**Background**

A firm that hires out virtual-reality rooms for training and games wants a haptic feedback glove for the right hand. Wearers should feel objects on their skin, and their fingers should stop where an object is. Many people use each glove in a day, and few of them handle it gently.

**Goals**

- Press on fingertips and palm at 133 separately controlled points, each with at least 0.5 N.
- Hold back each of the five digits with 22 N, measured as a pull on the back of its fingertip.
- When released, drag on a finger by no more than 1.5 N, even in a fist.
- Follow each fingertip to 2 mm, also when the hand hides it.
- Let the wearer close and open the glove with the free hand.

**Constraints**

- Hand: fingertips up to 18 mm wide, thumb 21 mm. Fingers bend 70° at the knuckle, 80° at the middle joint and 40° at the end joint; the thumb must meet the index finger.
- The firm's console stays. It gives air at 1 bar through 144 valves, and 5 V over USB, of which the glove may take 1.5 W.
- A stop, or a loss of air or power, must free the hand.
- The room tracker fits a seat to ISO 1222: a 1/4-20 UNC screw, with a locating pin 14 mm from it.
- At most 550 g without tether and tracker. Nothing rigid stands more than 45 mm off the back of the hand.
- Fingertips, palm and tether must come off their air supply without a tube being cut.
- Indoor use, with sweat and knocks.
- 150 gloves a year. This is a premium product: performance comes before cost, within reason.
- The maker is a small workshop for wearable devices. It sews and assembles by hand, and can't pay for hardened injection tools.

# The design

**What 1.5 W rules out**

The supply settles the first choice. A motor that resists 22 N while a finger moves at 300 mm/s handles 6.6 W, and there are five digits. So I don't drive the fingers, I brake them. The glove can then stop a hand but never push it open, which is enough for solid objects.

The touch points go the same way. 1.5 W over 133 vibrating motors leaves 11 mW each. The console's air does the work instead: 133 small cells and five brakes take 138 of the 144 valves.

**Holding a finger back**

A rigid linkage over each finger would need joints matched to every wearer's bones. A tendon over the back of the digit needs none, as the hand is its own skeleton. I use woven polyester tape, 9 mm wide and 0.3 mm thick, because a flat tape can be gripped on both faces. Two guides on each finger and one on the thumb carry it over 4 mm brass rollers, whose tops lie 17 mm above the finger's axis.

The brake is a nitrile bladder that presses the tape between two rubber pads, 38 by 8 mm. At 1 bar it acts on about 39.5 × 9.5 mm, which is 37.5 N; less 4 N to stretch the film, that leaves 33.5 N. With two faces and a friction coefficient of 0.5, it holds 33.5 N. The rated 22 N needs a coefficient of only 0.33. Vented, the brake lets go, so a loss of pressure frees the hand. A solenoid would need current to hold, or a spring that locks the hand when power fails.

The moving pad needs a stiff back. A polycarbonate plate, 0.8 mm thick, passes its half of the drag to the end of the pocket: 16.5 N on the 6 × 0.8 mm between its rounded corners is 3.4 MPa. The tape has 0.15 mm of air on each side when free, and a shim picked for each brake centres it.

**Where the tape goes**

If the tape stayed 17 mm above all three joints, 190° of bend would draw out 56 mm. It beds down on the joints, so I expect about 44 mm, and allow 56 mm. Another 8 mm behind the open-hand position take up slack when a finger straightens.

A sprung reel could store this, but it would stand up where the air lines have to run. I let each tape end on a slider in a straight lane, drawn back by a long, soft spring. The spring pulls 0.22 N with the hand open, and 0.12 + 0.0097 × 54 = 0.64 N in a fist. Four lanes at 21 mm pitch, 6.2 mm high, lie side by side on the back of the hand. A deck closes them and carries port blocks, field source and board above. The case comes to about 174 by 95 mm, without its tether collar and tracker seat.

The thumb pulls from the side, so its brake has a housing of its own at the wrist. A straight lane would be too long there. The tape turns round an 8 mm roller and comes back above the brake, which fits brake and 40 mm of travel into 59 mm. A tongue of the case's base is let into this housing and takes its reaction.

**Cells and their air**

A fingertip gets seven round cells, 3.4 mm across at 4.4 mm pitch, and four ovals on the slopes beside them. Three palm panels have 26 cells each, 6 mm across. That makes 55 + 78 = 133. At 1 bar a small cell presses with 0.9 N and a palm cell with 2.8 N, before the membrane takes its share as it rises.

Separate tubes behind the cells would make the fingertip thicker. The panels are silicone with 0.3 mm channels moulded behind the cells, closed by a bonded backing. A fingertip's laminate is 1.5 mm thick. Its neck leaves through the thimble's tip and turns back over the nail, where a cap clamps an air collar on it as a face seal. Firm foam in the palm covers backs the palm panels, or they would push the glove away instead of pressing the hand.

From each collar a flat ribbon of eleven 0.9 mm tubes arches back over the guides, with slack for a full fist. Each ribbon ends in a plug, screwed over a gasket to a port block. The tether's tubes end in the blocks' other side.

**Finding a hidden fingertip**

Cameras lose a finger behind the hand, and bend sensors shift with the cloth. I put a three-axis coil in each thimble and one at the heel of the hand, and a source coil in the case. The cap screws beside the fingertip coils are A4 stainless, which is hardly magnetic. Board and source have a budget of 0.3 A at 5 V, which is the full 1.5 W.

**Making 150 a year**

Thimbles, guides, sliders, housings, shank and case are PA12, sintered from powder. It needs no tool, and allows bridges, barbed posts and curved seats in one piece. In return, seats and slides get 0.6 mm of clearance, and the case's M2.5 screws run in brass inserts. Port blocks, plugs and air collars need clean bores of 0.4 to 0.6 mm, so they are printed in resin and flushed before curing. Silicone panels and bladder tops are pressed in moulds. Films, pads, gaskets and tabs are cut from sheet. Glove and sleeves are nylon knit, the cuff is leather over foam. Coils, screws, inserts and the two lacing dials are bought.

**Assembly and service**

The panels are bonded first, and leak-tested through their plugs once ribbons and nail caps are on. Glove, sleeves, palm panels, covers and cuff are sewn, then the case's base is sewn on. Brakes, sliders and tapes go in from above, and the deck closes them. Port blocks with their plugs, source and board follow, then thumb housing, tether collar, nail caps and covers. The front cover's mouth is open underneath, so it lifts off over the laid ribbons.

**Check against the brief**

- 133 points: met. 0.5 N each: 0.9 N at the smallest cell when flat; to be tested through the knit and at full rise.
- 22 N a digit: met on paper with 33.5 N, if friction stays above 0.33; to be tested with sweat and worn pads. At 33 N the tape's end tab bears 55 MPa on its post, and the post shears with 4.7 MPa. All five brakes together pull 168 N on the base's 18 sewing holes, about 9 N each if they share it evenly.
- 1.5 N drag: I estimate 1.3 N in the tightest fist, with friction; to be tested.
- Tracking to 2 mm: to be tested. Steel screws and springs in the case bend the field, so each glove is calibrated.
- Free-hand use: the two dials close the glove; opening depends on how their ratchets release, and is to be tested.
- Fingertip widths: just met for bare fingers, with 18 and 21 mm inside the sleeves and no slack but the knit's stretch. Missed with the liner gloves that hiring out calls for: before release, thimbles, fingertip panels and sleeve tips must be wider by twice the liner's thickness, which leaves less room between neighbouring fingers. Finger bends: the tape has 56 mm for an estimated 44 mm; to be tested on hands. Whether the thumb can meet the index finger isn't shown: I expect it to use 35.4 of its tape's 36 mm, and the tape can go slack when the thumb is opposed and bent back at once. Before release this travel must be measured on hands, and the thumb's lane and housing lengthened to give reserve at both ends.
- Console: met in valves, with 138 lines. The 1.5 W has no reserve, and is to be measured.
- Release on failure: met for a stop, which vents all the console's lines, and for a loss of air. Loss of power is open: the firm has yet to confirm that the valves vent without current. If they don't, each brake's line needs a dump valve that does.
- Tracker seat: screw and pin are in place, 14 mm apart. 5 mm of thread stands out, which is still to be checked against ISO 1222. The screw is turned from inside, so the rear cover comes off to fit a tracker.
- 550 g: I estimate 480 g; to be weighed.
- 45 mm: met. The case's dial tops out 35.5 mm above the base, and up to about 41 mm off the hand, which falls away toward the knuckles.
- No cut tubes: met, by unscrewing the plugs and pulling the five brake hoses out of their sockets. A new fingertip panel still means unpicking the sleeve's seam.
- Tooling: met, as the only moulds press silicone, rubber and foam, and need no hardening. Sweat and knocks: to be tested. Cost: not costed.

Two weak spots remain. The tape's lever is short: with the hand open, 22 N about 20 mm above the middle finger's knuckle resists only some 5 N at its pad, 86 mm out, and less in a deep bend. I must ask the firm whether that stops a finger well enough; if not, guides and brake lanes have to carry the tape higher, and the lanes must be longer for the extra travel. And the knit can't come off for washing, so the hire desk will need thin liner gloves.

design.py (build123d, millimetres) builds the pieces and their assembly, and ends with product, the parts list, where each made piece names the folder of its shop programs. Its other words: bodies: what moves as one, the first standing still; joins: how the copies of a body hold; joints: a tree, each at 0 in the pose drawn; stops: copies that meet at the end of a range; couples: gears, screws, belts and cables; springs: their two ends; cables: drawn only; order: each copy with the way it comes from, and how far; show: about six seconds of the product at work; stands: false if it is held, hung or bolted down; hosted: borne by the machine named in part_of; slings: cloth or cord fast to two bodies; bends: pressed aside as the other moves; part_of: the larger machine; yearly: how many are made in a year; spec: the ratings, loads, sizes and flows of such a product; drives: what moves each axis; tools: tool points with their payload; harnesses: wires and cables with their ends, holds and runs, cut to length. Part 1 of 4:

FILE: design.py
"""Pneumatic force-feedback glove for the right hand: 133 tactors, five braked tendons, magnetic finger tracking."""

import math
from collections import namedtuple
from functools import cache
from itertools import pairwise

from build123d import *


# ---------------------------------------------------------------- frames
# The hand's frame: origin in the wrist, x toward the elbow, y toward the little finger, z out of the back of the hand.
ARM_FALL, ARM_TURN, WRIST_HEIGHT = 16, 22, 62.5
WORN = Pos(0, 0, WRIST_HEIGHT) * Rot(0, ARM_FALL, 0) * Rot(-90 - ARM_TURN, 0, 0)
CLOTH = Rot(0, 0, -14)  # the cloth is cut square to the line of the knuckles
CUFF = Pos(0, -5, 0) * Rot(0, 0, 4)
BACK_HEIGHT = 19
CASE = Pos(0, -1, BACK_HEIGHT)
HOUSING = Pos(-5, -48.5, 1.5) * Rot(0, 0, 11) * Rot(90, 0, 0)

# ---------------------------------------------------------------- digits
# bones: knuckle to middle joint to end joint; guides: from the knuckle; bend: of the end joint as worn
Digit = namedtuple("Digit", "knuckle spread droop roll bones guides bend radius")
FINGER_R, THUMB_R, KNIT = 10.5, 11.5, 0.5
DIGITS = {
    "index": Digit((-100, -40.5, 0), 4, 0, 0, (36, 25), (24, 48), 0, FINGER_R),
    "middle": Digit((-98, -17, 0), -7.5, 0, 0, (47, 25), (35, 59), 0, FINGER_R),
    "ring": Digit((-93, 7, 0), -14.5, 0, 7, (41, 25), (29, 53), 0, FINGER_R),
    "little": Digit((-82.4, 30, -0.2), -21, 6, 2, (20, 20), (10, 29), 14, FINGER_R),
    "thumb": Digit((-59, -68.5, 0.5), 79, 20, -38, (28,), (17,), -8, THUMB_R),
}
FINGERS = list(DIGITS)[:4]
SPREADS = dict.fromkeys(FINGERS, (-10, 10)) | {"little": (-12, 8), "thumb": (-35, 10)}
NEIGHBOURS = {"middle": {"ring": -5}, "ring": {"middle": 5, "little": -5}, "little": {"ring": 5}}  # they give way so far when a finger spreads fully
KNUCKLE_BEND, MIDDLE_BEND, END_BEND, THUMB_BEND, OPPOSITION = 70, 80, 40, 50, 70
BAND_W, BAND_WRAP = 8, 200
GUIDE_L, GUIDE_W, GUIDE_FOOT, GUIDE_GAP, GUIDE_SADDLE = 17, 17, 8, 11, 11.6
ROLLER_Z, ROLLER_D, ROLLER_L, ROLLER_BORE = 15, 4, 10.4, 2.1
GUIDE_SCREW_L, GUIDE_RECESS, GUIDE_INSERT_L, THUMB_GUSSET = 16, 1, 2.5, 6
TUNNEL, TUNNEL_FLARE = (ROLLER_Z - 2.6, ROLLER_Z + 4), 1.6
ROLLER_TOP = ROLLER_Z + ROLLER_D / 2
# The thumb's guide stands in line from its thimble to its brake: how far along that line and above it, its twist about it, and where its foot lies round the thumb.
THUMB_GUIDE_AT, THUMB_GUIDE_RISE, THUMB_GUIDE_TWIST, THUMB_FOOT_TURN, THUMB_FOOT = 22, 3, 22, 38, (10, 12)

# ---------------------------------------------------------------- fingertip, about the end joint
THIMBLE_L, THIMBLE_HALF, THIMBLE_HIGH, THIMBLE_NOSE, THIMBLE_FULL = 37, 13, 12.6, 14, 2.4
WIDER = {"finger": 0, "thumb": 1.5}  # a side: inside its sleeve a fingertip has 18 mm across, the thumb 21, and both can swell into the open sides
MOUTHS = {"finger": FINGER_R, "thumb": THUMB_R}
BLOCK_HALF, BLOCK_L, BRIDGE_L, RIM_X, TIP_FULL = 11, 17, 2.5, -2.6, 3.1
SIDE_WINDOW = ((-23, -0.5), (-17, 4), (-3, 5.5), (-3, -6.5), (-15, -6))
SIDE_RECESS = ((-28, 16), (-25, 5), (-25.5, -2), (-17, -5), (-3, -5), (-3, 16))
NAIL_SLOPE = 13
NAIL = Pos(-26, 0, 13) * Rot(0, -NAIL_SLOPE, 0)  # the top of the thimble's block
CAP_FROM, CAP_TO, CAP_W, CAP_T, CAP_GAP = -9, 21, 2 * BLOCK_HALF, 1.8, 3.5
# The cap is a strap clamp: it bears on a heel behind each screw and on a rib over the neck's ports, and its legs stand clear. Each screw is drawn to 40 N
CAP_RELIEF, CAP_HEEL = 0.3, (1.2, 3.4)
COLLAR_H = CAP_GAP - CAP_RELIEF
CAP_SCREWS, CAP_LEG, CAP_SEAT, CAP_SCREW_L = ((9.4, -8.7), (9.4, 8.7)), (4.4, 4.2), CAP_GAP + 0.6, 8
SMALL_SCREW_D, SMALL_PILOT, SMALL_SCREW_HOLE, SMALL_WELL = 1.7, 1.35, 1.9, 3.5
POST_X, POST_Z, POST_D, POST_NOSE, POST_BARB = -4.6, 15, 3, 0.8, 0.5
BRIDGE_GAP, BRIDGE_T, TAB_ROOM = 2.3, 1.3, 6.2  # the tendon's tab passes straight under the bridge and over the post, and has room ahead to clear its nose
BRIDGE_TOP = POST_Z + BRIDGE_GAP + BRIDGE_T
SENSOR, SENSOR_AT = (4, 13, 3.5), (13.4, -0.5)  # potted three-axis coil
# The panel is a laminate. Each layer lies between two depths from its outer face.
LAYERS = {"backing": (0, 0.2), "channels": (0.2, 1.2), "membrane": (1.2, 1.5)}
PANEL_T, PANEL_X, PANEL_L, PANEL_FLOOR, NECK_W, FOLD_R, NECK_R = 1.5, -14.5, 15, -10.3, 10.8, 2.5, 4
WING_ROOT, WING_TOP, WING_TIP, STUD_Z, STUD_D, SLOPE = -4, 9.3, 4.4, 7, 1.8, 4.5
NECK_END, COLLAR_FROM, COLLAR_TO, COLLAR_W, COLLAR_SUNK, RIBBON_Z = 4.2, 0.5, 10, 12.6, 0.8, 1.2
NECK_PORTS = (1.6, 3)  # the channels end in two staggered rows of ports under the collar
NECK = ((PANEL_X, PANEL_FLOOR), (-25, PANEL_FLOOR), (-32, -2.5), (-32, 6),
        *(((NAIL * Pos(x, 0, PANEL_T)).position.X, (NAIL * Pos(x, 0, PANEL_T)).position.Z) for x in (-1.5, NECK_END)))
TIP_CELL_D, TIP_PITCH, TIP_CELL_DEEP, OVAL, OVAL_X = 3.4, 4.4, 0.2, (5.8, 3.4), 3.4
TIP_CELLS = ((0, 0), *((TIP_PITCH * math.cos(k * math.pi / 3), TIP_PITCH * math.sin(k * math.pi / 3)) for k in range(6)))
CHANNEL_W, CHANNEL_DEEP, VIA_D, TACTOR_STROKE = 0.3, 0.3, 0.6, 2
LINE_PITCH, LINE_BORE, RISER_D = 0.9, 0.5, 0.4
# Channels run behind the cells, each from its lane of the neck to a feed hole. Those of one side's round cells, about the middle of the panel
TIP_SIDE_CHANNELS = (((-5.5, 2.1), (-3.6, 2.1), (-2.2, 2.8)), ((-3.5, 3.9), (2.2, 3.9)))
TIP_MIDDLE_CHANNELS = (((-5.5, -1.1), (2.9, -1.1), (TIP_PITCH, 0)), ((-TIP_PITCH, 0),), ((-5.5, 1.1), (-1.5, 1.1), (0, 0)))
TIP_LINES = len(TIP_CELLS) + 4
# A ribbon's end is parted into its tubes. Each is bonded into a primed taper of its own, whose tight floor keeps the adhesive from the bore
SOCKET_L, SOCKET_GAP, STAGGER = 3.5, 0.25, 0.7

# ---------------------------------------------------------------- cloth, in its own frame
# rows: x, thumb-side rim, outer rim, height, width of the rounded edge. thumb: its height there, and the y of its hem.
# swells and folds: a line, its rise and its width. side: 1 the back of the hand, -1 the palm.
Cloth = namedtuple("Cloth", "rows thumb swells folds side")
CLOTH_T, WRIST_R, WEB_X, HEM_X, PAD_X, SEAM_X, HEEL_X = 1, 34, -80, 88, -109, -63, 10
PALM_DEPTH, PALM_SLOPE = 12, 8
THUMB_BLEND, THUMB_SEAM_Y, THUMB_FOLD_Y = (-58, -80), -63.5, -66  # the thumb and its web are set in along a seam, and fold toward the palm beside it
WRIST_ROWS = tuple((x, -5.3 + 0.325 * x) for x in (14, 22, 60, 110))  # the forearm's axis
WRIST_SKEW = 1.05  # a section across the cloth is this much wider than the forearm
GLOVE_RIM = ((-90, -77, 21), (WEB_X, -73, 21), (-70, -67.5, 21), (-63, -65.5, 21), (-57, -69, 21), (-53, -80, 21), (-49, -96, 21), (-41, -104, 21),
             (-32, -98, 21), (-27, -84, 21), (-22, -71, 21.5), (-14, -60, 23), (-7, -52, 26), (3, -42, 30.5))
GLOVE_BACK = Cloth((*((x, y0, y1, min(13 + max(x - WEB_X, 0) / 5, BACK_HEIGHT - CLOTH_T), 11) for x, y0, y1 in GLOVE_RIM),
                    *((x, y - WRIST_R * WRIST_SKEW, y + WRIST_R * WRIST_SKEW, BACK_HEIGHT - CLOTH_T, 14) for x, y in WRIST_ROWS)), (13.3, -83), (), (), 1)
GLOVE_PALM = Cloth((*((x, y0, y1, PALM_DEPTH + (x - WEB_X) * math.tan(math.radians(PALM_SLOPE)), 10 + max(x + 26, 0) / 3) for x, y0, y1 in GLOVE_RIM[:-1]),
                    (*GLOVE_RIM[-1], 28, 28), *((x, y - WRIST_R * WRIST_SKEW, y + WRIST_R * WRIST_SKEW, WRIST_R, WRIST_R) for x, y in WRIST_ROWS)),
                   (12.8, -83), (), (), -1)
COVER_R = WRIST_R + CLOTH_T
COVER = Cloth(
    ((-120, -86.5, 25.5, 11.4, 11), (PAD_X, -82.8, 24.5, 11.4, 11), (-99, -79.5, 24, 13.5, 12), (-89, -83, 24.5, 16.5, 13), (-80, -78, 25, 18, 12), (-70, -70, 25, 19, 11),
     (-63, -66.5, 25, 20, 11), (-58, -71, 25.5, 20.7, 12), (-54, -85, 26, 21.3, 12), (-50, -101, 26, 21.9, 12), (-40, -110, 26, 23.4, 12), (-30, -102, 25.5, 24.8, 12),
     (-24, -89, 25.5, 25.8, 13), (-17, -81, 26.5, 27.2, 14), (-10, -68, 28.5, 29, 17), (-1, -54, 31.5, 32.5, 25), (HEEL_X, -39.6, 34.4, COVER_R - 0.5, 34),
     *((x, y - COVER_R * WRIST_SKEW, y + COVER_R * WRIST_SKEW, COVER_R, COVER_R) for x, y in WRIST_ROWS[1:])),
    (15.5, -88),
    ((((-91, -52), (-92, -20), (-88, 4)), 7, 13), (((-36, -62), (-33, -36), (-22, -44)), 8, 19), (((-115, 14), (-100, 12)), 1.5, 9)),
    ((((-116, -57), (-104, -55)), -5, 4), (((-116, -29), (-105, -27.5)), -5, 4), (((-116, -1), (-105, -2)), -5, 4),
     (((-104, -13), (-100, -2), (-93, 15)), -2, 3), (((-78, -18), (-80, -6), (-81, 10), (-90, 17)), -1.6, 3.2), (((-104, -62), (-90, -65), (-76, -57)), -1.4, 3.2),
     (((-52, -22), (-42, -23), (-30, -27)), -1.6, 3), (((-33, -16), (-20, -22), (-9, -33), (-4, -46)), -2.2, 3),
     (((-14, -15), (-8, -19), (-1, -32)), -2, 3), (((-6, -12), (3, -21), (6, -31)), -1, 2.8), (((-42, -72), (-32, -75), (-23, -82)), -1.3, 2.8),
     (((-36, -62), (-26, -65), (-17, -72)), -1.6, 3)), -1)
CLOTHS = {"back": (GLOVE_BACK, WEB_X, HEM_X), "palm": (GLOVE_PALM, WEB_X, HEM_X), "cover": (COVER, SEAM_X, HEEL_X),
          "pad": (COVER, PAD_X, SEAM_X)}  # the pad's front hem is straight
PALM = Pos(WEB_X, 0, -PALM_DEPTH - CLOTH_T) * Rot(0, PALM_SLOPE, 0) * Rot(0, 180, 0)  # z points out of the palm
PALM_PANELS = tuple((x, -23) for x in (-9.5, -34.5, -59.5))
PALM_PANEL, PALM_FILM, PALM_CELL_D, PALM_CELL_DEEP, PALM_PITCH, PALM_VIA = (24.5, 74, 3.3), 0.2, 6, 0.6, (7.5, 7.4), 1
PALM_CELLS, PALM_FIRST_Y = tuple((row, place) for row in range(3) for place in range(9 if row else 8)), 27
PALM_LINES, PALM_LINE_PITCH, PALM_LANE, PALM_RIM, PALM_CORNER = len(PALM_CELLS), 0.8, 0.75, 0.8, 10
PALM_RIBBON_X, PALM_MOUTH_Z, PALM_BAR = 0.8, PALM_PANEL[2] / 2, 5.8  # the tubes' sockets are moulded in a bar along the panel's end
PALM_MEMBRANE_T, POCKET_T, POCKET_HEM, POCKET_R, POCKET_Y = 0.5, 0.5, 4, 0.8, (-40, 11)
POCKET_Z, PALM_EYES = PALM_PANEL[2] + PALM_FILM, ((PALM_PITCH[0] / 2, -35.2), (-10.8, 34))  # the eyes for the thread lie clear of cells and channels
# Firm foam fills the covers, so that shank, straps and laces hold the panels against the hand
CUSHIONS = {"pad": ((-99, -50), (-89, -54), (-78, -59), (-76, -48), (-76, -24), (-78, -17), (-74, -3), (-75, 13), (-83, 13), (-87, -20), (-98, -32)),
            "thumb": ((-55, -60), (-46, -63), (-22, -63), (-13, -55), (-9, -43), (-14, -34), (-25, -25), (-36, -22), (-45, -27), (-52, -33))}
PALM_SENSOR = (-3, 4)  # behind the shank, at the heel of the hand
SHANK_T, SHANK_TAIL_T = 3, 2  # the tail is thinner where it lies under the cuff's flaps
SHANK = ((-67.5, -40), (-59, -40), (-58, -19), (-46, -13), (-43, -4.5), (-21, -1), (-9, -9), (7, -8), (80, 16), (80, 41), (4, 16), (-18, 21), (-39, 20),
         (-52, 17), (-69, 16), (-74, 9), (-70, -10), (-66.5, -18))
BUCKLES = {"web": (-63.3, -37, 12), "side": (-62, 15, 18)}  # x, y, width
BUCKLE_L, BUCKLE_T = 8, 2
STRAPS = {"web": ((-39.6, -24.8), (-60, -22.8), (-68.5, -13), (-72, -1), (-65.5, 12), (-57, 18), (-48, 18)),
          "side": ((17.7, -24.6), (21, -24.2), (25.8, -15), (27.6, -3), (28.4, 18.6), (21, 18.6))}
STRAP_T, STRAP_R, STRAP_W = 0.8, 4, {"web": 7, "side": 13}
TAB, PAD_TAB, STRAP_TAB_X, TOGGLE, TOGGLE_AT = (16, 6.5, 1.6), (-85, 24.5), -57, (7, 4.5, 2.4), (-58, 3)

# ---------------------------------------------------------------- cuff: places are (x, degrees from the middle of the wrist toward the little finger)
PADDING_T, LEATHER_T = 3, 2
CUFF_R = COVER_R + PADDING_T + LEATHER_T
FLAP_END = 118.3  # where the flaps meet the case
INNER_FLAP = ((17, 0), (50, 0), (79, -7), (76, -60), (76, -FLAP_END), (57, -FLAP_END), (57, -70), (4, -70), (4, -44))
OUTER_FLAP = ((17, 23), (43, 20), (79, 23), (85, 48), (84, FLAP_END), (-14, FLAP_END), (-15, 92), (4, 50))
INNER_PADDING = ((19, -11), (74, -13), (73, -118), (59, -118), (59, -66), (9, -66), (9, -46))
OUTER_PADDING = ((21, 34), (80, 34), (82, 118), (24, 118))
WRIST_STRAP = ((22, -38), (36, -19), (52, -22), (56, -48), (74, -56), (74, -117), (58, -117), (58, -69), (9, -69))
TONGUE = ((20, -9), (82, -11), (84, 32), (22, 32))
THUMB_PAD = ((16, -69), (56, -69), (56, -119), (16, -119), (21, -94))
EYELETS, EYELET_D, EYELET_BORE, EYELET_H = ((22, -10), (68, -15), (27, 31), (76, 32)), 10, 5, 2.4
TAIL_GUIDES, TAIL_ANGLE = (15, 49, 79), 11.5
WRIST_DIAL, DIAL_D, DIAL_BASE_D, DIAL_BASE_H, DIAL_H, SEAT_D, SEAT_H, SEAT_FLANGE = (56, 57), 27, 28, 4, 6, 32, 1.6, 42
LACE_D, STITCH_INSET, STITCH_W, STITCH_DEEP, FLAP_R = 0.8, 2.2, 0.5, 0.3, 4

# ---------------------------------------------------------------- brakes: heights are from the underside of the case or housing
FLOOR, WALL, COVER_T, PLAY, FIT = 2, 2, 2.5, 0.2, 0.6  # FIT: the clearance of a sintered seat or slide
TENDON_W, TENDON_T, TENDON_TAB, TAB_ROOT, TAB_END, TAB_T, TAB_LAP = 9, 0.3, 7, 3, 4.6, 0.2, 5.2
TAB_SLOT = (3.5, 3.1)  # 0.3 shorter than a post's head: the tab flexes over it nose first, like a buttonhole, and stays on when the tape is slack
PAD, BRAKE_GAP, SHIM_T = (38, 8, 1), 0.3, 0.3  # each brake's shim is picked, from 0 to 0.6, to leave half of the gap on each side of the tendon
SHOE_PLATE = (38.3, 8, 0.8)
BLADDER_L, BLADDER_W, BLADDER_SEAM, FILM_T, BLADDER_ROOM, BLADDER_H, SQUEEZE = 43, 13, 1, 0.2, 0.7, 1.5, 0.2
NIPPLE, NIPPLE_D, NIPPLE_BORE, NIPPLE_H, EAR_W = (4, 9), 3, 0.8, 3, 4.4
TAPE_SEAT = PAD[2] + BRAKE_GAP / 2
TENDON_Z = FLOOR + TAPE_SEAT
SHOE_Z = TENDON_Z + TENDON_T + BRAKE_GAP / 2
FILM_Z = SHOE_Z + PAD[2] + SHOE_PLATE[2]
BLADDER_TOP_Z = FILM_Z + FILM_T
BRAKE_TOP = BLADDER_TOP_Z + BLADDER_H - SQUEEZE  # what lies on the bladder clamps its seam on the pocket's ledge
NIPPLE_TOP = BLADDER_TOP_Z + BLADDER_H + NIPPLE_H
LANE_W, LANE_H, LANE_PITCH = BLADDER_W + 2 * PLAY, 6.2, 21
LANES = dict(zip(FINGERS, ((k - 1.5) * LANE_PITCH for k in range(4))))
FINGER_TRAVEL, THUMB_TRAVEL, FINGER_TAKE_UP, THUMB_TAKE_UP = 64, 40, 8, 4  # with the hand open a slider stands its take-up short of its rear stop
SLIDER_NOSE, SLIDER_TAIL = 3.5, 5.5
THUMB_NOSE, THUMB_TAIL, THUMB_BEVEL = 1.6, 2.5, 0.7  # the thumb's slider is short, and bevelled to run close up to the roller
THUMB_ARM, HOOK_BAR = 7.2, (2.4, 0.9)  # its cheeks carry the spring's bar this far ahead, which leaves room to button the tab on
OVER_TAB = TAPE_SEAT + TENDON_T + TAB_T + PLAY
HOOK_POST_D = 2
# Close-wound from hard-drawn wire, with an initial tension in N; lengths over the hooks. Each pulls with 0.1 to 0.2 N with the hand open, and 0.65 N at most in a fist.
Spring = namedtuple("Spring", "d wire coils tension free fitted z")
FINGER_SPRING, THUMB_SPRING = Spring(4, 0.25, 67, 0.12, 23, 33, 3.9), Spring(3.4, 0.2, 34, 0.07, 12.5, 17, 4.8)
# A tendon is a straight tape. Where it runs free it twists and bends as the hand is held: for each bend the distance along the tape, its skew at the edges, and its angle.
LAYS = {
    "index": ((6.1, 0, 9.9), (29.4, 0.2, -18.8), (46.6, 9.9, 15.9), (50.1, 8.2, 15.7), (52.1, 7.6, 15.6), (53.6, 7.5, 15), (80, 4.9, -20.6),
              (84.3, 7.6, -27.6), (87.4, 6.1, -18.3), (95, 0, 16.4)),
    "middle": ((8.2, -0.1, 12.7), (23.7, 6.3, -17.5), (35.2, -3.3, -22.4), (45.4, 5.5, 13.1), (47.1, 5.6, 12.3), (55.8, -1.7, 9.7), (92.3, 7.5, -9.1),
               (94.4, 6.9, -8.5)),
    "ring": ((6.2, 0, 9.9), (18.3, -0.3, -9.9), (48.4, -6.8, -17), (61.6, 4.8, 19.4), (70.1, -2.2, 14.8), (74.5, -4.9, 20.9), (85.1, 4.3, -20),
             (90.1, 0.8, -12.6)),
    "little": ((10, 3.9, -6.6), (24.5, 1.5, -6.2), (31.9, -3.8, -8.5), (33.2, -3.8, -9.5), (40.6, 2, 16.2), (47.5, -3.4, 26.2), (48.8, -3.3, 31.7),
               (54.1, 0.3, -40.8), (57.9, -2.1, -39.6), (61.5, -0.1, 18.3)),
    "thumb": ((8.4, -2.5, 26.4), (9.9, -2.5, 18.2), (17.4, -1.7, -9.1), (21.8, 1.1, -13), (23.2, 1.1, -9.5), (30.5, 6.7, -12), (44.6, -5.5, 16.1),
              (70.2, -2, 17.4), (73.5, -0.2, 19)),
    "strap": ((5.6, 0, -18.5), (11.1, 2.8, 12.5), (17, -0.5, 17.6), (29, 8.8, -22.3), (32.2, 9.4, -21.3), (44.3, 0.2, 18.3), (47.3, 0.4, 26.8)),
}
AIR_BAR = 1
FILM_RIM, FILM_PULL = (BLADDER_W - PAD[1]) / 2 - BLADDER_SEAM, 4  # the free film round the shoe, and the newtons that stretch it
BRAKE_CLAMP = AIR_BAR / 10 * (PAD[0] + FILM_RIM) * (PAD[1] + FILM_RIM) - FILM_PULL  # 33 N on two faces at a friction of 0.5 holds 33 N; rated 22 N

# ---------------------------------------------------------------- main case: rows are x, half width, height
FRONT_COVER = ((-86, 38.5, 20.5), (-82, 42.5, 23.5), (-74, 46, 25.5), (-55, 47.5, 27), (-25, 47, 28.5), (1, 45.6, 29))
REAR_COVER = ((-2, 47.5, 32.5), (4, 47.3, 34), (25, 45, 34), (47, 42, 33.5), (57, 38, 33), (67, 35.6, 32), (88, 20, 30.5))
CASE_FULL = 4
BRAKE_X = -50
LANE_FROM = BRAKE_X - BLADDER_L / 2 - PLAY
STOP_X = BRAKE_X + BLADDER_L / 2 + PLAY + WALL
SLIDER_X = STOP_X + FINGER_TRAVEL - FINGER_TAKE_UP + SLIDER_NOSE
ANCHOR_X = SLIDER_X + FINGER_SPRING.fitted - FINGER_SPRING.wire - HOOK_POST_D
LANES_TAPER = (3.3, 0.9)  # the lanes' rear corners follow the cover
DECK_Z, DECK_T, DECK_HALF = FLOOR + LANE_H, 2.5, 39.4
DECK_TOP, DECK_SEAT = DECK_Z + DECK_T, DECK_Z + 1.6
DECK_SCREWS = ((-66, -LANE_PITCH), (-66, 0), (-66, LANE_PITCH), (-32, -LANE_PITCH), (-32, LANE_PITCH))
DECK_RIB = (3.2, 4.5)  # keeps the outer brakes from bending the deck open
SEWING_HOLES = (*((x, y) for x in (-22, -16, 8, 14) for y in (-LANE_PITCH, 0, LANE_PITCH)), *((x, y) for x in (54, 57, 60) for y in (-34, 34)))
BOARD, BOARD_X, BOARD_Z = (40, 62, 1.2), 31, DECK_TOP + 1.5
BOARD_HOLES = ((-7, -LANE_PITCH), (-7, LANE_PITCH), (9, -LANE_PITCH), (9, LANE_PITCH))
# JST SH sockets: reference, front or rear edge, y, nets
# Each kind of lead has a plug of its own: sensors four ways, USB five (one for its screen), the source six (a return for each coil)
SENSOR_SOCKETS = {"index": (-1, -17), "middle": (-1, -9), "ring": (-1, 9), "little": (-1, 17), "thumb": (1, -12), "palm": (-1, 25)}
BOARD_SOCKETS = {**{name: (f"J{k}", *place, (f"S{k}X", f"S{k}Y", f"S{k}Z", "VMID")) for k, (name, place) in enumerate(SENSOR_SOCKETS.items(), 1)},
                 "source": ("J7", -1, -26, ("TXX", "TXY", "TXZ", "SHUNT", "SHUNT", "SHUNT")), "usb": ("J8", 1, 6.5, ("VBUS", "USB_DM", "USB_DP", "GND", "GND"))}
FRONT_SCREWS, REAR_SCREWS, BOSS_TOP, BOSS_D = ((BRAKE_X, -28), (BRAKE_X, 28)), ((6, -33), (6, 33), (57, -21), (57, 21)), 18, 6.5
INSERT_D, INSERT_L, CASE_SCREW_D, CASE_SCREW_HOLE = 3.5, 4, 2.5, 2.9  # an insert is drawn at its maker's hole size; its knurl is 0.4 larger
# Each ribbon ends in a plug that is screwed, over a gasket, to a port block on the umbilical's lines: either side comes off without cutting a tube
PORT, PLUG_L, GRIP_L, PORT_SCREW_Y, PORT_SCREW_L = (5, 16.6, 3.8), 8.5, 2.4, 6.6, 10
GASKET_T, GASKET_RIM, GASKET_HOLE = 1.2, 0.9, 0.9  # soft self-adhesive nitrile, which stays on its plug
GASKET_SEAT = 0.75 * GASKET_T  # the plug's lands bottom on the block, and set this squeeze
PORT_X, PORT_Z, PORT_PITCH, PORT_EAR, CLIP = -75, 14, 17, (9, 31.4), (6.6, 2.7)  # ear: x and y; the lead's clip: y and z
PORTS = dict(zip(FINGERS, ((k - 1.5) * PORT_PITCH for k in range(4))))
PALM_PORT, PALM_PORT_AT, PALM_PORT_PITCH, PALM_PLUG_H, PALM_SEAT = (80.4, 6.8, 5), (-33.5, 41.6), 25.5, 6, 3  # about the plug's middle
PALM_EARS, EAR_T = ((-PALM_PORT_PITCH / 2, -7), (PALM_PORT_PITCH / 2, -7)), 1.6
SOURCE, SOURCE_AT, SOURCE_OHMS = (14, 14, 10), (-20, -30), 68
CASE_DIAL_X, CASE_DIAL_Z = -63, 25.5
SIDE_PATCH = (-36, 21, 22)  # x, half length, height
MOUNT = Pos(46, -41, 25) * Rot(0, 0, 6) * Rot(56, 0, 0)  # the room tracker's seat to ISO 1222: a 1/4-20 UNC screw, and a locating pin 14 mm from it
TRACKER_THREAD, TRACKER_SCREW_L, TRACKER_BOSS, TRACKER_PIN = 6.35, 12.7, (14.6, 7.7), (-14, 4.8, 3.5)  # boss: across, deep; pin: place, across, high
RETAINER = (10, 0.8)  # bonded in its recess; the screw turns stiffly in it, and can't drop into the case
UMBILICAL_D, UMBILICAL_BORE, UMBILICAL_Z, UMBILICAL_STUB, UMBILICAL_NECK = 25, 16.4, 15, 9, 20.6
COLLAR_SCREWS, COLLAR_FOOT = ((82.4, -14.6), (82.4, 14.6)), (7, 9.4)

# ---------------------------------------------------------------- thumb housing: the tendon runs through the brake, round a roller and back to its slider
HOUSING_L, HOUSING_Y, HOUSING_H, HOUSING_SPLIT, HOUSING_R, HOUSING_END = 59, (-10.5, 16.5), 19, 15, 5, 2.4
HOUSING_ROOM, PASSAGE, THUMB_LEAD, THUMB_PORT_Z, STRAP_SLOT = 15.5, (10.1, 14.9), (8.6, 3.5), 8.6, 8
PASSAGE_Y = sum(PASSAGE) / 2
THUMB_PORT_X = HOUSING_END + PLAY + PLUG_L
THUMB_BRAKE_X = HOUSING_END + PLAY + BLADDER_L / 2
TURN_D, TURN_X = 8, 52
TURN_Z = TENDON_Z + TENDON_T + TURN_D / 2
UPPER_FLOOR = TURN_Z + TURN_D / 2 - TAPE_SEAT
THUMB_ANCHOR_X = HOUSING_END + 1.8
THUMB_SLIDER_X = THUMB_ANCHOR_X + THUMB_SPRING.fitted - THUMB_SPRING.wire - HOOK_POST_D - THUMB_ARM
THUMB_LANE_X, THUMB_STOP_X = (THUMB_SLIDER_X + nose + THUMB_TRAVEL - THUMB_TAKE_UP for nose in (THUMB_NOSE, THUMB_ARM + HOOK_BAR[0] / 2))
PLATE_POSTS, PLATE_POST = (6, 21, 38), (4.4, 16.6)
LID_SCREWS, LID_SEAT = tuple((x, y) for x in (12, 44) for y in (-8.5, 8.3)), 17
# A tongue of the case's base is let into the housing and screwed to it, and takes the brake's reaction
LUG, LUG_SCREWS, LUG_SEAT, LUG_SCREW = ((18, 46), 8, -1), ((22, PASSAGE_Y), (32, PASSAGE_Y)), 1, (2.2, 6.5)  # lug: x, lower edge, face

# ---------------------------------------------------------------- hoses and leads
TIP_BUNDLE_D, PALM_BUNDLE_D, BRAKE_HOSE_D, LEAD_D, USB_D = 4.3, 4.8, 1.6, 1.1, 2.8
OVER_RIB = (BRAKE_X, 13, DECK_TOP + DECK_RIB[1] + 5)  # where the pad's bundle crosses the deck's rib
RIBBON_ARCH = {"index": (78, -8), "middle": (79, -8), "ring": (77, -10), "little": (66, -14)}  # height, and lean toward the little finger
PALM_EDGE = (23.5, -5)  # where the palm's ribbons pass round the edge of the hand
THUMB_ARCH = ((-45, -106, 17), (-30, -109, 41), (-22, -92, 54), (-22, -72, 39), (-16, -61, 18))

ADD, CUT, KEEP = Mode.ADD, Mode.SUBTRACT, Mode.INTERSECT


# ================================================================ places
def spot(frame, *xyz):
    return (frame * Pos(*xyz)).position


def way(frame, *xyz):
    return spot(frame, *xyz) - frame.position


def digit_frame(name, along=0):
    """On the digit's axis, so far beyond its knuckle: the tip is toward -x and the nail toward z."""
    d = DIGITS[name]
    return Pos(d.knuckle) * Rot(0, 0, d.spread) * Rot(0, -d.droop, 0) * Rot(-d.roll, 0, 0) * Pos(-along, 0, 0)


def tip_frame(name):
    return digit_frame(name, sum(DIGITS[name].bones)) * Rot(0, -DIGITS[name].bend, 0)


def mouth_frame(name):
    """Under the tendon, where it enters its brake."""
    return HOUSING * Pos(0, 0, TENDON_Z) if name == "thumb" else CASE * Pos(LANE_FROM - WALL, LANES[name], TENDON_Z)


def post_frame(name):
    """At the foot of the thimble's post. The thumb's tendon swings on it toward its brake."""
    post = tip_frame(name) * Pos(POST_X, 0, POST_Z)
    mouth = (post.inverse() * mouth_frame(name)).position
    return post * Rot(0, 0, math.degrees(math.atan2(mouth.Y, mouth.X)) if name == "thumb" else 0)


def band_frames(name):
    return [digit_frame(name, along) * Rot(THUMB_FOOT_TURN * (name == "thumb"), 0, 0) for along in DIGITS[name].guides]


def guide_frames(name):
    if name != "thumb":
        return band_frames(name)
    mouth = (post_frame(name).inverse() * mouth_frame(name)).position
    return [post_frame(name) * Rot(0, -math.degrees(math.atan2(mouth.Z, mouth.X)), 0) * Rot(THUMB_GUIDE_TWIST, 0, 0) * Pos(THUMB_GUIDE_AT, 0, THUMB_GUIDE_RISE - ROLLER_TOP)]


def brake_frame(name):
    """With the bladder's ear toward the middle of the case."""
    return HOUSING * Pos(THUMB_BRAKE_X, 0, 0) if name == "thumb" else CASE * Pos(BRAKE_X, LANES[name], 0) * Rot(0, 0, 180 * (LANES[name] > 0))


def slider_frame(name):
    """Under the slider's post; the tendon pulls toward -x."""
    return HOUSING * Pos(THUMB_SLIDER_X, 0, UPPER_FLOOR) * Rot(0, 0, 180) if name == "thumb" else CASE * Pos(SLIDER_X, LANES[name], FLOOR)


def spring_frame(name):
    """At the end of the hook on the slider, with z along the spring."""
    arm, spring = (THUMB_ARM, THUMB_SPRING) if name == "thumb" else (0, FINGER_SPRING)
    return slider_frame(name) * Pos(-arm - (HOOK_POST_D + spring.wire) / 2, 0, spring.z) * Rot(0, 90, 0) * Rot(0, 0, 90)


def port_frame(name):
    """In the middle of the face where a ribbon's plug meets its port block; the plug lies toward -x."""
    if name == "thumb":
        return HOUSING * Pos(THUMB_PORT_X, PASSAGE_Y, THUMB_PORT_Z) * Rot(-90, 0, 0)
    return CASE * Pos(PORT_X, PORTS[name], PORT_Z)


def on_cuff(x, angle, radius=CUFF_R):
    """In the cuff's frame, with z pointing out of it."""
    return Pos(x, 0, 0) * Rot(180 + angle, 0, 0) * Pos(0, 0, radius)


def on_cover(x, y, above=0):
    """In the cloth's frame, on the outside of the palm covers, with z pointing out of them."""
    at, ahead, beside = (Vector(u, v, cloth_z(COVER, u, v, CLOTH_T + above)) for u, v in ((x, y), (x + 0.1, y), (x, y - 0.1)))
    return Plane(at, x_dir=ahead - at, z_dir=(ahead - at).cross(beside - at)).location


# ================================================================ features
def block(xs, ys, zs, mode=ADD, at=Pos()):
    """A box between the given faces; a single number is a width about the middle."""
    (x0, x1), (y0, y1), (z0, z1) = (sorted(v) if isinstance(v, tuple) else (-v / 2, v / 2) for v in (xs, ys, zs))
    with Locations(at * Pos(x0, y0, z0)):
        Box(x1 - x0, y1 - y0, z1 - z0, align=Align.MIN, mode=mode)


def posts(places, d, z0, z1, mode=ADD, at=Pos()):
    """Round posts, or holes, along z."""
    with Locations(*[at * Pos(x, y, (z0 + z1) / 2) for x, y in places]):
        Cylinder(d / 2, abs(z1 - z0), mode=mode)


def lead_ins(places, d, z, at=Pos(), size=0.3):
    """Chamfers the mouths of holes that open upward at z."""
    with Locations(*[at * Pos(x, y, z) for x, y in places]):
        Cone(d / 2, d / 2 + 2 * size, 2 * size, mode=CUT)


def barbed_post(at, d, neck, head):
    """A post that a strip's hole snaps over."""
    posts([(0, 0)], d, -0.5, neck, at=at)
    with Locations(at * Pos(0, 0, neck + head / 2)):
        Cone(d / 2 + POST_BARB, d / 2 - 0.2, head)


def hook_post(at, spring, foot=0):
    """A post whose head keeps a spring's hook on."""
    barbed_post(at * Pos(0, 0, foot), HOOK_POST_D, spring.z + 0.35 - foot, 1)


def tendon_post(at):
    """The tendon pulls toward x, which draws the end of its slot under the post's nose."""
    neck = TENDON_T + TAB_T + PLAY
    posts([(0, 0)], POST_D, -0.5, neck + 0.8, at=at)
    posts([(-POST_NOSE, 0)], POST_D, neck, neck + 0.8, at=at)


def line_places(count=TIP_LINES, pitch=LINE_PITCH, x=0, y=0):
    """Where a ribbon's tubes end, in two staggered rows."""
    return [(x + (k - (count - 1) / 2) * pitch, y + STAGGER * (-1) ** k) for k in range(count)]


def tube_sockets(places, d, at, mode=CUT):
    """Tapered sockets that open toward z."""
    with Locations(*[at * Pos(x, y, -SOCKET_L / 2) for x, y in places]):
        Cone(d / 2 - 0.025, (d + SOCKET_GAP) / 2, SOCKET_L, mode=mode)


def rounded(points, radius, less=0):
    """A polygon with rounded corners, or the outline so far inside it."""
    if sum(a[0] * b[1] - a[1] * b[0] for a, b in pairwise((*points, points[0]))) < 0:
        points = points[::-1]
    if not radius:
        return Face(Wire.make_polygon(points))
    arcs = [corner_arc(*corner, radius, less) for corner in corners((points[-1], *points, points[0]), radius)]
    return Face(Wire([edge for arc, after in pairwise((*arcs, arcs[0])) for edge in (arc, Edge.make_line(arc @ 1, after @ 0))]))


def prism(face, plane, start, end, mode=ADD):
    """Extrudes a flat outline, laid on the plane, between two distances from it."""
    return extrude(plane.offset(start) * face, end - start, dir=plane.z_dir, mode=mode)


def corners(path, radius):
    """Each rounded corner of a path: its centre, its heading before it, and its turn (to the left, in radians)."""
    found = []
    for a, b, c in zip(path, path[1:], path[2:]):
        before, after = math.atan2(b[1] - a[1], b[0] - a[0]), math.atan2(c[1] - b[1], c[0] - b[0])
        turn = math.remainder(after - before, math.tau)
        centre = Vector(b) + Vector(-radius * abs(math.tan(turn / 2)), math.copysign(radius, turn)).rotate(Axis.Z, math.degrees(before))
        found.append((centre, before, turn))
    return found


def left(heading):
    return Vector(-math.sin(heading), math.cos(heading))


def corner_arc(centre, heading, turn, radius, depth=0):
    return Edge.make_three_point_arc(*(centre + left(heading + turn * part) * (depth - math.copysign(radius, turn)) for part in (0, 0.5, 1)))


def folded(path, radius, near, far):
    """The section of a sheet that follows a path with rounded corners, between two distances to its left."""
    bends, edges, ends = corners(path, radius), [], []
    for depth in (near, far):
        first = last = Vector(path[0]) + left(bends[0][1]) * depth
        for centre, heading, turn in bends:
            arc = corner_arc(centre, heading, turn, radius, depth)
            edges += [Edge.make_line(last, arc @ 0), arc]
            last = arc @ 1
        ends.append((first, Vector(path[-1]) + left(heading + turn) * depth))
        edges.append(Edge.make_line(last, ends[-1][1]))
    return Face(Wire(edges + [Edge.make_line(a, b) for a, b in zip(*ends)]))


def track(line, width):
    """The outline of a channel along a line of points."""
    points = [Vector(p) for p in line]
    lefts = [Vector(0, 0, 1).cross(b - a).normalized() for a, b in pairwise(points)]
    mitres = [(a + b) * (width / 2 / (1 + a.dot(b))) for a, b in pairwise([lefts[0], *lefts, lefts[-1]])]
    return Face(Wire.make_polygon([p - m for p, m in zip(points, mitres)] + [p + m for p, m in zip(points, mitres)][::-1]))


@cache
def row_at(rows, x):
    """The row at x, on curves that pass through the given rows and never overshoot them."""
    k = min(max(sum(row[0] <= x for row in rows) - 1, 0), len(rows) - 2)
    rate = lambda i, c: (rows[i + 1][c] - rows[i][c]) / (rows[i + 1][0] - rows[i][0])
    mean = lambda p, q: 2 * p * q / (p + q) if p * q > 0 else 0
    slope = lambda i, c: mean(rate(max(i - 1, 0), c), rate(min(i, len(rows) - 2), c))
    h = rows[k + 1][0] - rows[k][0]
    t = (x - rows[k][0]) / h
    return [(1 - t) ** 2 * ((1 + 2 * t) * rows[k][c] + t * h * slope(k, c)) + t * t * ((3 - 2 * t) * rows[k + 1][c] + (t - 1) * h * slope(k + 1, c))
            for c in range(1, len(rows[0]))]


def curve(points, closed=False):
    return Edge.make_spline([Vector(p) for p in points], periodic=closed, parameters=list(range(len(points) + closed)))


def oval(x, half, high, full, turns):
    """Points of a section that is fuller than an ellipse."""
    reach = lambda a: (abs(math.cos(a)) ** full + abs(math.sin(a)) ** full) ** (-1 / full)
    return [(x, half * reach(a) * math.cos(a), high * reach(a) * math.sin(a)) for a in map(math.radians, turns)]


def wrapped(outline, radius, thickness):
    """A sheet rolled round the cuff. Its outline is drawn in x and in mm round the cuff's outside."""
    middle = outline.bounding_box().center().Y

    def rim(depth):
        out = lambda p: (p.X, depth * math.tan((p.Y - middle) / CUFF_R), -depth)
        return Wire([curve([out(edge @ (k / 16)) for k in range(17 - edge.is_closed)], edge.is_closed) for edge in outline.outer_wire().edges()])

    axis = Plane((-50, 0, 0), x_dir=(0, 0, 1), z_dir=(1, 0, 0))
    tube = Solid.make_cylinder(radius + thickness, 200, axis) - Solid.make_cylinder(radius, 200, axis)
    return (tube & Solid.make_loft([rim(10), rim(50)], ruled=True)).solid().rotate(Axis.X, math.degrees(middle / CUFF_R))


def cuff_outline(points, less=0):
    return rounded([(x, math.radians(angle) * CUFF_R) for x, angle in points], FLAP_R, less)


# ================================================================ cloth
def distance(line, x, y):
    least = math.inf
    for (ax, ay), (bx, by) in line:
        t = min(max(((x - ax) * (bx - ax) + (y - ay) * (by - ay)) / ((bx - ax) ** 2 + (by - ay) ** 2), 0), 1)
        least = min(least, math.hypot(x - ax - t * (bx - ax), y - ay - t * (by - ay)))
    return least


@cache
def rims(rows):
    return [list(pairwise((x, row_at(rows, x)[side]) for x in range(rows[0][0], rows[-1][0] + 1))) for side in (0, 1)]


def inset(rows, x, y):
    """How far a point lies inside the cloth's rim."""
    y0, y1, _, _ = row_at(rows, x)
    k = int(x - rows[0][0])
    return min(distance(rim[max(k - 26, 0):k + 27], x, y) for rim in rims(rows)) * (1 if y0 <= y <= y1 else -1)


def cloth_high(cloth, x, y):
    high = row_at(cloth.rows, x)[2]
    t = min(max((y - THUMB_BLEND[0]) / (THUMB_BLEND[1] - THUMB_BLEND[0]), 0), 1)
    high += min(cloth.thumb[0] - high, 0) * t * t * (3 - 2 * t)
    high += sum(rise * math.exp(-(distance(pairwise(line), x, y) / width) ** 4) for line, rise, width in cloth.swells)
    return high + sum(rise * math.exp(-(distance(pairwise(line), x, y) / width) ** 2) for line, rise, width in cloth.folds)


def cloth_z(cloth, x, y, out):
    """The cloth's inner face, or a face so far outside it."""
    high, edge = cloth_high(cloth, x, y), row_at(cloth.rows, x)[3]
    if out:
        high += out * math.hypot(1, *(10 * (cloth_high(cloth, *near) - high) for near in ((x + 0.1, y), (x, y + 0.1))))
    short = min(max(edge - inset(cloth.rows, x, y), 0) / (edge + out), 1)
    return cloth.side * high * math.sqrt(1 - short * short)


def cloth_section(cloth, x, out):
    ends, count = [], 90 if cloth.folds else 48
    for rim, outward in zip(row_at(cloth.rows, x), (-1, 1)):
        y, step = rim, 4.0
        for _ in range(16):
            y, step = y + outward * math.copysign(step, inset(cloth.rows, x, y) + out), step / 2
        ends.append(y)
    across = [ends[0] + (ends[1] - ends[0]) * (1 - math.cos(k * math.pi / count)) / 2 for k in range(1, count)]
    return curve([(x, ends[0], 0), *((x, y, cloth_z(cloth, x, y, out)) for y in across), (x, ends[1], 0)])


def stations(cloth, start, end):
    """Where the sections stand: closer where the rim runs steeply, and where the cloth has folds."""
    xs, step = [start], 1.5 if cloth.folds else 2.5
    while xs[-1] < end:
        steep = row_at(cloth.rows, xs[-1] + 1.5)[0] - row_at(cloth.rows, xs[-1] - 0.5)[0]
        xs.append(xs[-1] + step / math.hypot(1, steep / 4))
    return [start + (x - start) * (end - start) / (xs[-1] - start) for x in xs]


def between(inner, outer):
    return Wire([Edge.make_line(inner @ 1, outer @ 1), outer, Edge.make_line(outer @ 0, inner @ 0), inner])


@cache
def stretched(cloth, start, end):
    """Cloth stretched over the last from x = start to end."""
    return Solid.make_loft([between(*(cloth_section(cloth, x, out) for out in (0, CLOTH_T))) for x in stations(cloth, start, end)])


def make_cloth(cloth, start, end):
    with BuildPart() as part:
        add(stretched(cloth, start, end))
        if end > SEAM_X:
            split(bisect_by=Plane.XZ.offset(-THUMB_SEAM_Y), keep=Keep.BOTTOM)
    return part.part


def make_thumb_cloth(cloth, start, end):
    """What covers the root of the thumb, from its seam to its hem."""
    with BuildPart() as part:
        add(stretched(cloth, start, end))
        block((start - 1, end), (THUMB_SEAM_Y, cloth.thumb[1]), 80, KEEP)
    return part.part


WEB_FACE = Plane(CLOTH * Plane.YZ.offset(WEB_X - CLOTH_T).location)


def web_outline():
    y0, y1, high, _ = row_at(GLOVE_BACK.rows, WEB_X)
    with BuildSketch() as web:
        with Locations(((y0 + y1) / 2, (high - PALM_DEPTH) / 2)):
            RectangleRounded(y1 - y0 + 2 * CLOTH_T, high + PALM_DEPTH + 2 * CLOTH_T, PALM_DEPTH)
        for name in FINGERS:
            centre = WEB_FACE.to_local_coords(WEB_FACE.intersect(Axis(DIGITS[name].knuckle, way(digit_frame(name), 1, 0, 0))))
            with Locations((centre.X, centre.Y)):
                Circle(FINGER_R - 2 * KNIT, mode=CUT)
    return web.face()


def make_finger_web():
    with BuildPart() as part:
        extrude(web_outline(), CLOTH_T)
    return part.part


def sleeve_ends(name, k):
    """The planes that end length k of a digit's sleeve, about its knuckle: the gusset, a finger's root under the palm's pad, and the sleeve."""
    local = digit_frame(name).inverse()
    root = Plane.YZ.offset(THUMB_GUSSET) if name == "thumb" else Plane(local * WEB_FACE.location)
    return [root, Plane.YZ, *(Plane.YZ.offset(-along) for along in DIGITS[name].guides[:-1]), Plane(local * tip_frame(name) * Plane.YZ.location)][k:k + 2]


def sleeve_start(name, k):
    return (0, 0, *DIGITS[name].guides)[k]


def make_sleeve(name, k):
    rear, front = (Plane(Pos(sleeve_start(name, k), 0, 0) * end.location) for end in sleeve_ends(name, k))
    with BuildPart() as part:
        with BuildSketch(Plane.YZ):
            Circle(DIGITS[name].radius)
            Circle(DIGITS[name].radius - KNIT, mode=CUT)
        extrude(amount=60, both=True)
        split(bisect_by=rear, keep=Keep.BOTTOM)
        split(bisect_by=front, keep=Keep.TOP)
    return part.part


def finger_end(size, less, neck=0):
    """The last of the sleeve's closed end: round at the joint, then as flat as the panel that it lies in."""
    half, high, mouth, nose = BLOCK_HALF + WIDER[size] - PANEL_T - 0.02 - less, -PANEL_FLOOR - PANEL_T - 0.02 - less, MOUTHS[size] - less, -20
    squarer = TIP_FULL - 2 + less / 5  # keeps the knit's thickness even round the corners
    taper = [(x, t * t * (3 - 2 * t)) for x in range(neck, nose - 1, -1) for t in [min(max(-x / 7, 0), 1)]]
    rows = [(x, mouth + (half - mouth) * t, mouth + (high - mouth) * t, 2 + squarer * t) for x, t in taper]
    rows += [(nose - high * math.sin(a), half * math.cos(a), high * math.cos(a), 2 + squarer * math.cos(a)) for a in map(math.radians, range(7, 85, 7))]
    return Solid.make_loft([Wire([curve(oval(*row, range(90, 450, 10)), True)]) for row in rows])


def make_finger_end(size):
    with BuildPart() as part:
        add(finger_end(size, 0))
        add(finger_end(size, KNIT), mode=CUT)
    return part.part


def make_band(radius):
    with BuildPart() as part:
        with BuildSketch(Plane.XZ.rotated((-BAND_WRAP / 2, 0, 0))):
            with Locations((0, radius + KNIT / 2)):
                Rectangle(BAND_W, KNIT)
        revolve(axis=Axis.X, revolution_arc=BAND_WRAP)
    return part.part


# ================================================================ palm and cuff
def palm_cell(row, place):
    return (row - 1) * PALM_PITCH[0], PALM_FIRST_Y - place * PALM_PITCH[1]


def palm_tubes():
    return line_places(PALM_LINES, PALM_LINE_PITCH, PALM_RIBBON_X, PALM_MOUTH_Z)


def palm_sockets(mode=CUT):
    tube_sockets([(x, -z) for x, z in palm_tubes()], PALM_LINE_PITCH, Pos(0, PALM_PANEL[1] / 2, 0) * Rot(-90, 0, 0), mode)

def palm_channel(row, place):
    """From the feed hole at the edge of a cell along a lane of its own to the floor of its tube's socket."""
    x, y = palm_cell(row, place)
    feed = x - (PALM_CELL_D - PALM_VIA) / 2 + 0.05
    lane = feed + 0.3 + place * PALM_LANE
    tube, floor = palm_tubes()[PALM_CELLS.index((row, place))][0], PALM_PANEL[1] / 2 - SOCKET_L
    own = ((lane, y), (lane, floor - 5)) if place else ((feed, floor - 5),)
    return ((feed, y), *own, (tube, floor - 1), (tube, floor))


def palm_outline(less=0):
    with BuildSketch() as outline:
        Rectangle(PALM_PANEL[0] - 2 * less, PALM_PANEL[1] - 2 * less)
        chamfer(outline.vertices().group_by(Axis.X)[0].sort_by(Axis.Y)[0], PALM_CORNER - less * (2 - math.sqrt(2)))  # clears the ball of the thumb
        fillet(outline.vertices(), 0.5)
        with Locations(*PALM_EYES):
            Circle(0.5, mode=CUT)
    return outline.face()


def membrane_outline():
    return palm_outline(PALM_RIM).split(Plane.XZ.offset(PALM_BAR - PALM_PANEL[1] / 2))


def make_palm_panel():
    # 26 cells open toward the skin; their channels run on the other face
    thick, channels = PALM_PANEL[2], [palm_channel(*cell) for cell in PALM_CELLS]
    with BuildPart() as part:
        extrude(palm_outline(), thick)
        prism(membrane_outline(), Plane.XY, 0, PALM_MEMBRANE_T, CUT)
        posts([palm_cell(*cell) for cell in PALM_CELLS], PALM_CELL_D, 0, PALM_MEMBRANE_T + PALM_CELL_DEEP, CUT)
        posts([line[0] for line in channels], PALM_VIA, 0, thick, CUT)
        extrude([Pos(0, 0, thick) * track(line, CHANNEL_W) for line in channels], CHANNEL_DEEP, dir=(0, 0, -1), mode=CUT)
        for row, (_, z) in enumerate(palm_tubes()[:2]):
            posts([line[-1] for line in channels[row::2]], RISER_D, z, thick, CUT)
        palm_sockets()
    return part.part


def make_palm_film(outline, thickness):
    with BuildPart() as part:
        prism(outline, Plane.XY, 0, thickness)
    return part.part


def pocket_way():
    """Along the hand, in the palm's frame: a hem on the glove at the heel, over the three panels, and down to the fingers' web."""
    heel, front, top = PALM_PANELS[-1][0] - PALM_PANEL[0] / 2 - 1, PALM_PANELS[0][0] + PALM_PANEL[0] / 2 + 1, POCKET_Z + POCKET_T / 2
    return ((heel - POCKET_HEM, 2 * POCKET_T), (heel, POCKET_T / 2), (heel, top), (front, top), (front, POCKET_T / 2), (0, POCKET_T / 2))


def make_palm_pocket():
    with BuildPart() as part:
        prism(folded(pocket_way(), POCKET_R, -POCKET_T / 2, POCKET_T / 2), Plane.XZ, -POCKET_Y[1], -POCKET_Y[0])
    return part.part


def make_cushion(name):
    outline = rounded(CUSHIONS[name], 3)
    box = outline.bounding_box()
    across = [box.min.Y - 2 + (box.size.Y + 4) * k / 50 for k in range(51)]
    face = lambda x, depth: curve([(x, y, depth(x, y)) for y in across])
    sections = [between(face(x, lambda *_: 0), face(x, lambda u, v: min(cloth_z(COVER, u, v, 0), -PALM_DEPTH)))
                for x in (box.min.X - 1 + (box.size.X + 2) * k / 32 for k in range(33))]
    with BuildPart() as part:
        add(Solid.make_loft(sections))
        split(bisect_by=Plane(PALM).offset(POCKET_Z + POCKET_T))
        prism(outline, Plane.XY, -50, 0, KEEP)
    return part.part


def palm_sensor_frame():
    """On the inside of the thumb cover, where the shank is sewn over it."""
    return CLOTH * on_cover(*PALM_SENSOR, -CLOTH_T) * Pos(0, 0, -SENSOR[2] - 0.1)


def buckle_frame(name):
    """On the shank, square to its strap, which leaves toward y."""
    seat = Plane(on_cover(*BUCKLES[name][:2], SHANK_T + 0.3))
    return Plane(seat.origin, (-1 if name == "side" else 1, 0, 0), (0, seat.z_dir.Y, seat.z_dir.Z)).location


def make_shank():
    smooth = COVER._replace(folds=())
    span = ((-76, -44, 20), (-56, -44, 21), (-30, -20, 22.5), (0, -14, 24), (30, -5, 30), (82, 12, 45))
    thick = lambda x: SHANK_T + (SHANK_TAIL_T - SHANK_T) * min(max((x + HEEL_X) / (2 * HEEL_X), 0), 1)
    arc = lambda x, out, y0, y1: curve([(x, y, cloth_z(smooth, x, y, out)) for y in (y0 + (y1 - y0) * k / 30 for k in range(31))])
    sections = [between(*(arc(x, out, *row_at(span, x)) for out in (CLOTH_T, CLOTH_T + thick(x)))) for x in range(span[0][0], span[-1][0] + 4, 4)]
    tail = [CLOTH.inverse() * CUFF * on_cuff(x, TAIL_ANGLE, COVER_R + CLOTH_T + SHANK_TAIL_T) for x in TAIL_GUIDES]
    with BuildPart() as part:
        add(Solid.make_loft(sections))
        prism(rounded(SHANK, 3.5), Plane.XY, -50, 0, KEEP)
        for name, (_, _, width) in BUCKLES.items():  # each arm ends in a buckle, and its strap is sewn round the outer bar
            block(width - 2, (-1, BUCKLE_L), (-6, BUCKLE_T), CUT, buckle_frame(name))
            with BuildSketch(buckle_frame(name) * Pos(0, 0, BUCKLE_T)):
                RectangleRounded(width, BUCKLE_L, 1.8)
            extrude(amount=-BUCKLE_T - 1.5)
            block(STRAP_W[name] + PLAY, (-1.8, 0), (-6, BUCKLE_T), CUT, buckle_frame(name))
            block(STRAP_W[name] + 1, (BUCKLE_L / 2 - 1.5, BUCKLE_L), (0, BUCKLE_T), CUT, buckle_frame(name))
        posts([(0, 0)], 12, -0.9, 3.2, at=tail[0])  # the lace crosses the tail in three guides
        posts([(0, 0)], 6.5, 0.6, 4, CUT, tail[0])
        lead_ins([(0, 0)], 6.5, 3.2, tail[0], 0.8)
        for at in tail[1:]:
            posts([(0, 0)], 15, -1.6, 0.2, at=at)
            posts([(0, 0)], 11.5, -0.9, 0.6, at=at)
            prism(rounded(((-3.5, -0.5), (3.5, -0.5), (2.8, 4), (-2.8, 4)), 1.2), Plane(at * Plane.XZ.location), -3, 3)
        for at in tail:
            block(2.6, 14, (0.9, 2.3), CUT, at)
    return part.part


def make_strap(name):
    with BuildPart() as part:
        prism(folded(STRAPS[name], STRAP_R, -STRAP_T / 2, STRAP_T / 2), Plane.YZ, -STRAP_W[name] / 2, STRAP_W[name] / 2)
    return part.part


def tab_frames():
    """One tab on the edge of the pad cover, the other on the side strap."""
    start, end = (Vector(STRAP_TAB_X, *corner) for corner in STRAPS["side"][2:4])
    return [on_cover(*PAD_TAB), Plane((start + end) / 2, (1, 0, 0), (end - start).cross(Vector(1, 0, 0))).offset(STRAP_T / 2).location]


def toggle_frame():
    """On the side strap, beyond its tab."""
    start, end = (Vector(TOGGLE_AT[0], *corner) for corner in STRAPS["side"][3:5])
    return Plane(start + (end - start).normalized() * TOGGLE_AT[1], (1, 0, 0), (end - start).cross(Vector(1, 0, 0))).offset(STRAP_T / 2).location


def make_cord_tab(size, eye):
    long, wide, thick = size
    lean = wide / 4
    with BuildPart() as part:
        extrude(rounded(((-long / 2 - lean, -wide / 2), (long / 2 - lean, -wide / 2), (long / 2 + lean, wide / 2), (-long / 2 + lean, wide / 2)), 0.8), thick)
        posts([(eye, 0)], 2, 0, thick, CUT)
    return part.part


def make_cuff_sheet(outline, radius, thickness, stitched=False):
    with BuildPart() as part:
        add(wrapped(cuff_outline(outline), radius, thickness))
        if stitched:  # the groove that the edge seam lies in
            floor = radius + thickness - STITCH_DEEP
            outer, inner = (cuff_outline(outline, STITCH_INSET + side * STITCH_W / 2) for side in (-1, 1))
            add(wrapped(outer, floor, 1) - wrapped(inner, floor - 1, 3), mode=CUT)
    return part.part


def cuff_hollow(below=0):
    """Takes the cuff out of a piece that stands on it."""
    with Locations((0, 0, -CUFF_R - below)):
        Cylinder(CUFF_R, 100, rotation=(0, 90, 0), mode=CUT)


def make_lace_guide():
    with BuildPart() as part:
        posts([(0, 0)], EYELET_D, -1, EYELET_H)
        posts([(-0.6, 0)], EYELET_BORE, -1, EYELET_H, CUT)
        fillet(part.edges().group_by(Axis.Z)[-1], 0.8)
        block(1.6, EYELET_D, (-1, 1.1), CUT)
        cuff_hollow()
    return part.part


def make_dial_seat():
    with BuildPart() as part:
        with Locations((0, 0, -CUFF_R)):
            Cylinder(CUFF_R + 1, SEAT_FLANGE + 2, rotation=(0, 90, 0))
        posts([(3, 0)], SEAT_FLANGE - 4, -12, 2, KEEP)
        posts([(3 + 17.2 * math.cos(a), 17.2 * math.sin(a)) for a in map(math.radians, range(-84, 85, 12))], 1, -12, 2, CUT)  # the seam's holes
        posts([(0, 0)], SEAT_D, -6, SEAT_H + 1.5)
        fillet(part.edges().group_by(Axis.Z)[-1], 1)
        posts([(0, 0)], DIAL_BASE_D + FIT, SEAT_H, 5, CUT)
        cuff_hollow()
    return part.part


def make_lacer_housing():
    with BuildPart() as part:
        posts([(0, 0)], DIAL_BASE_D, 0, DIAL_BASE_H)
        chamfer(part.edges().filter_by(GeomType.CIRCLE), 0.4)
        posts([(0, 0)], 8, DIAL_BASE_H, DIAL_BASE_H + 3)
    return part.part


def make_lacer_knob():
    with BuildPart() as part:
        posts([(0, 0)], DIAL_D, 0, DIAL_H)
        fillet(part.edges().group_by(Axis.Z)[-1], 2.2)
        with PolarLocations(DIAL_D / 2 + 0.3, 30):
            Cylinder(0.8, 7, mode=CUT)
        posts([(0, 0)], 8.1, 0, 3.1, CUT)
    return part.part


# ================================================================ fingertip
def trough(size):
    """The outer face of the folded panel, across the finger."""
    half = BLOCK_HALF + WIDER[size]
    side = ((half - SLOPE, PANEL_FLOOR), (half, PANEL_FLOOR + SLOPE), (half, WING_TOP))
    return (*((-y, z) for y, z in side[::-1]), *side)
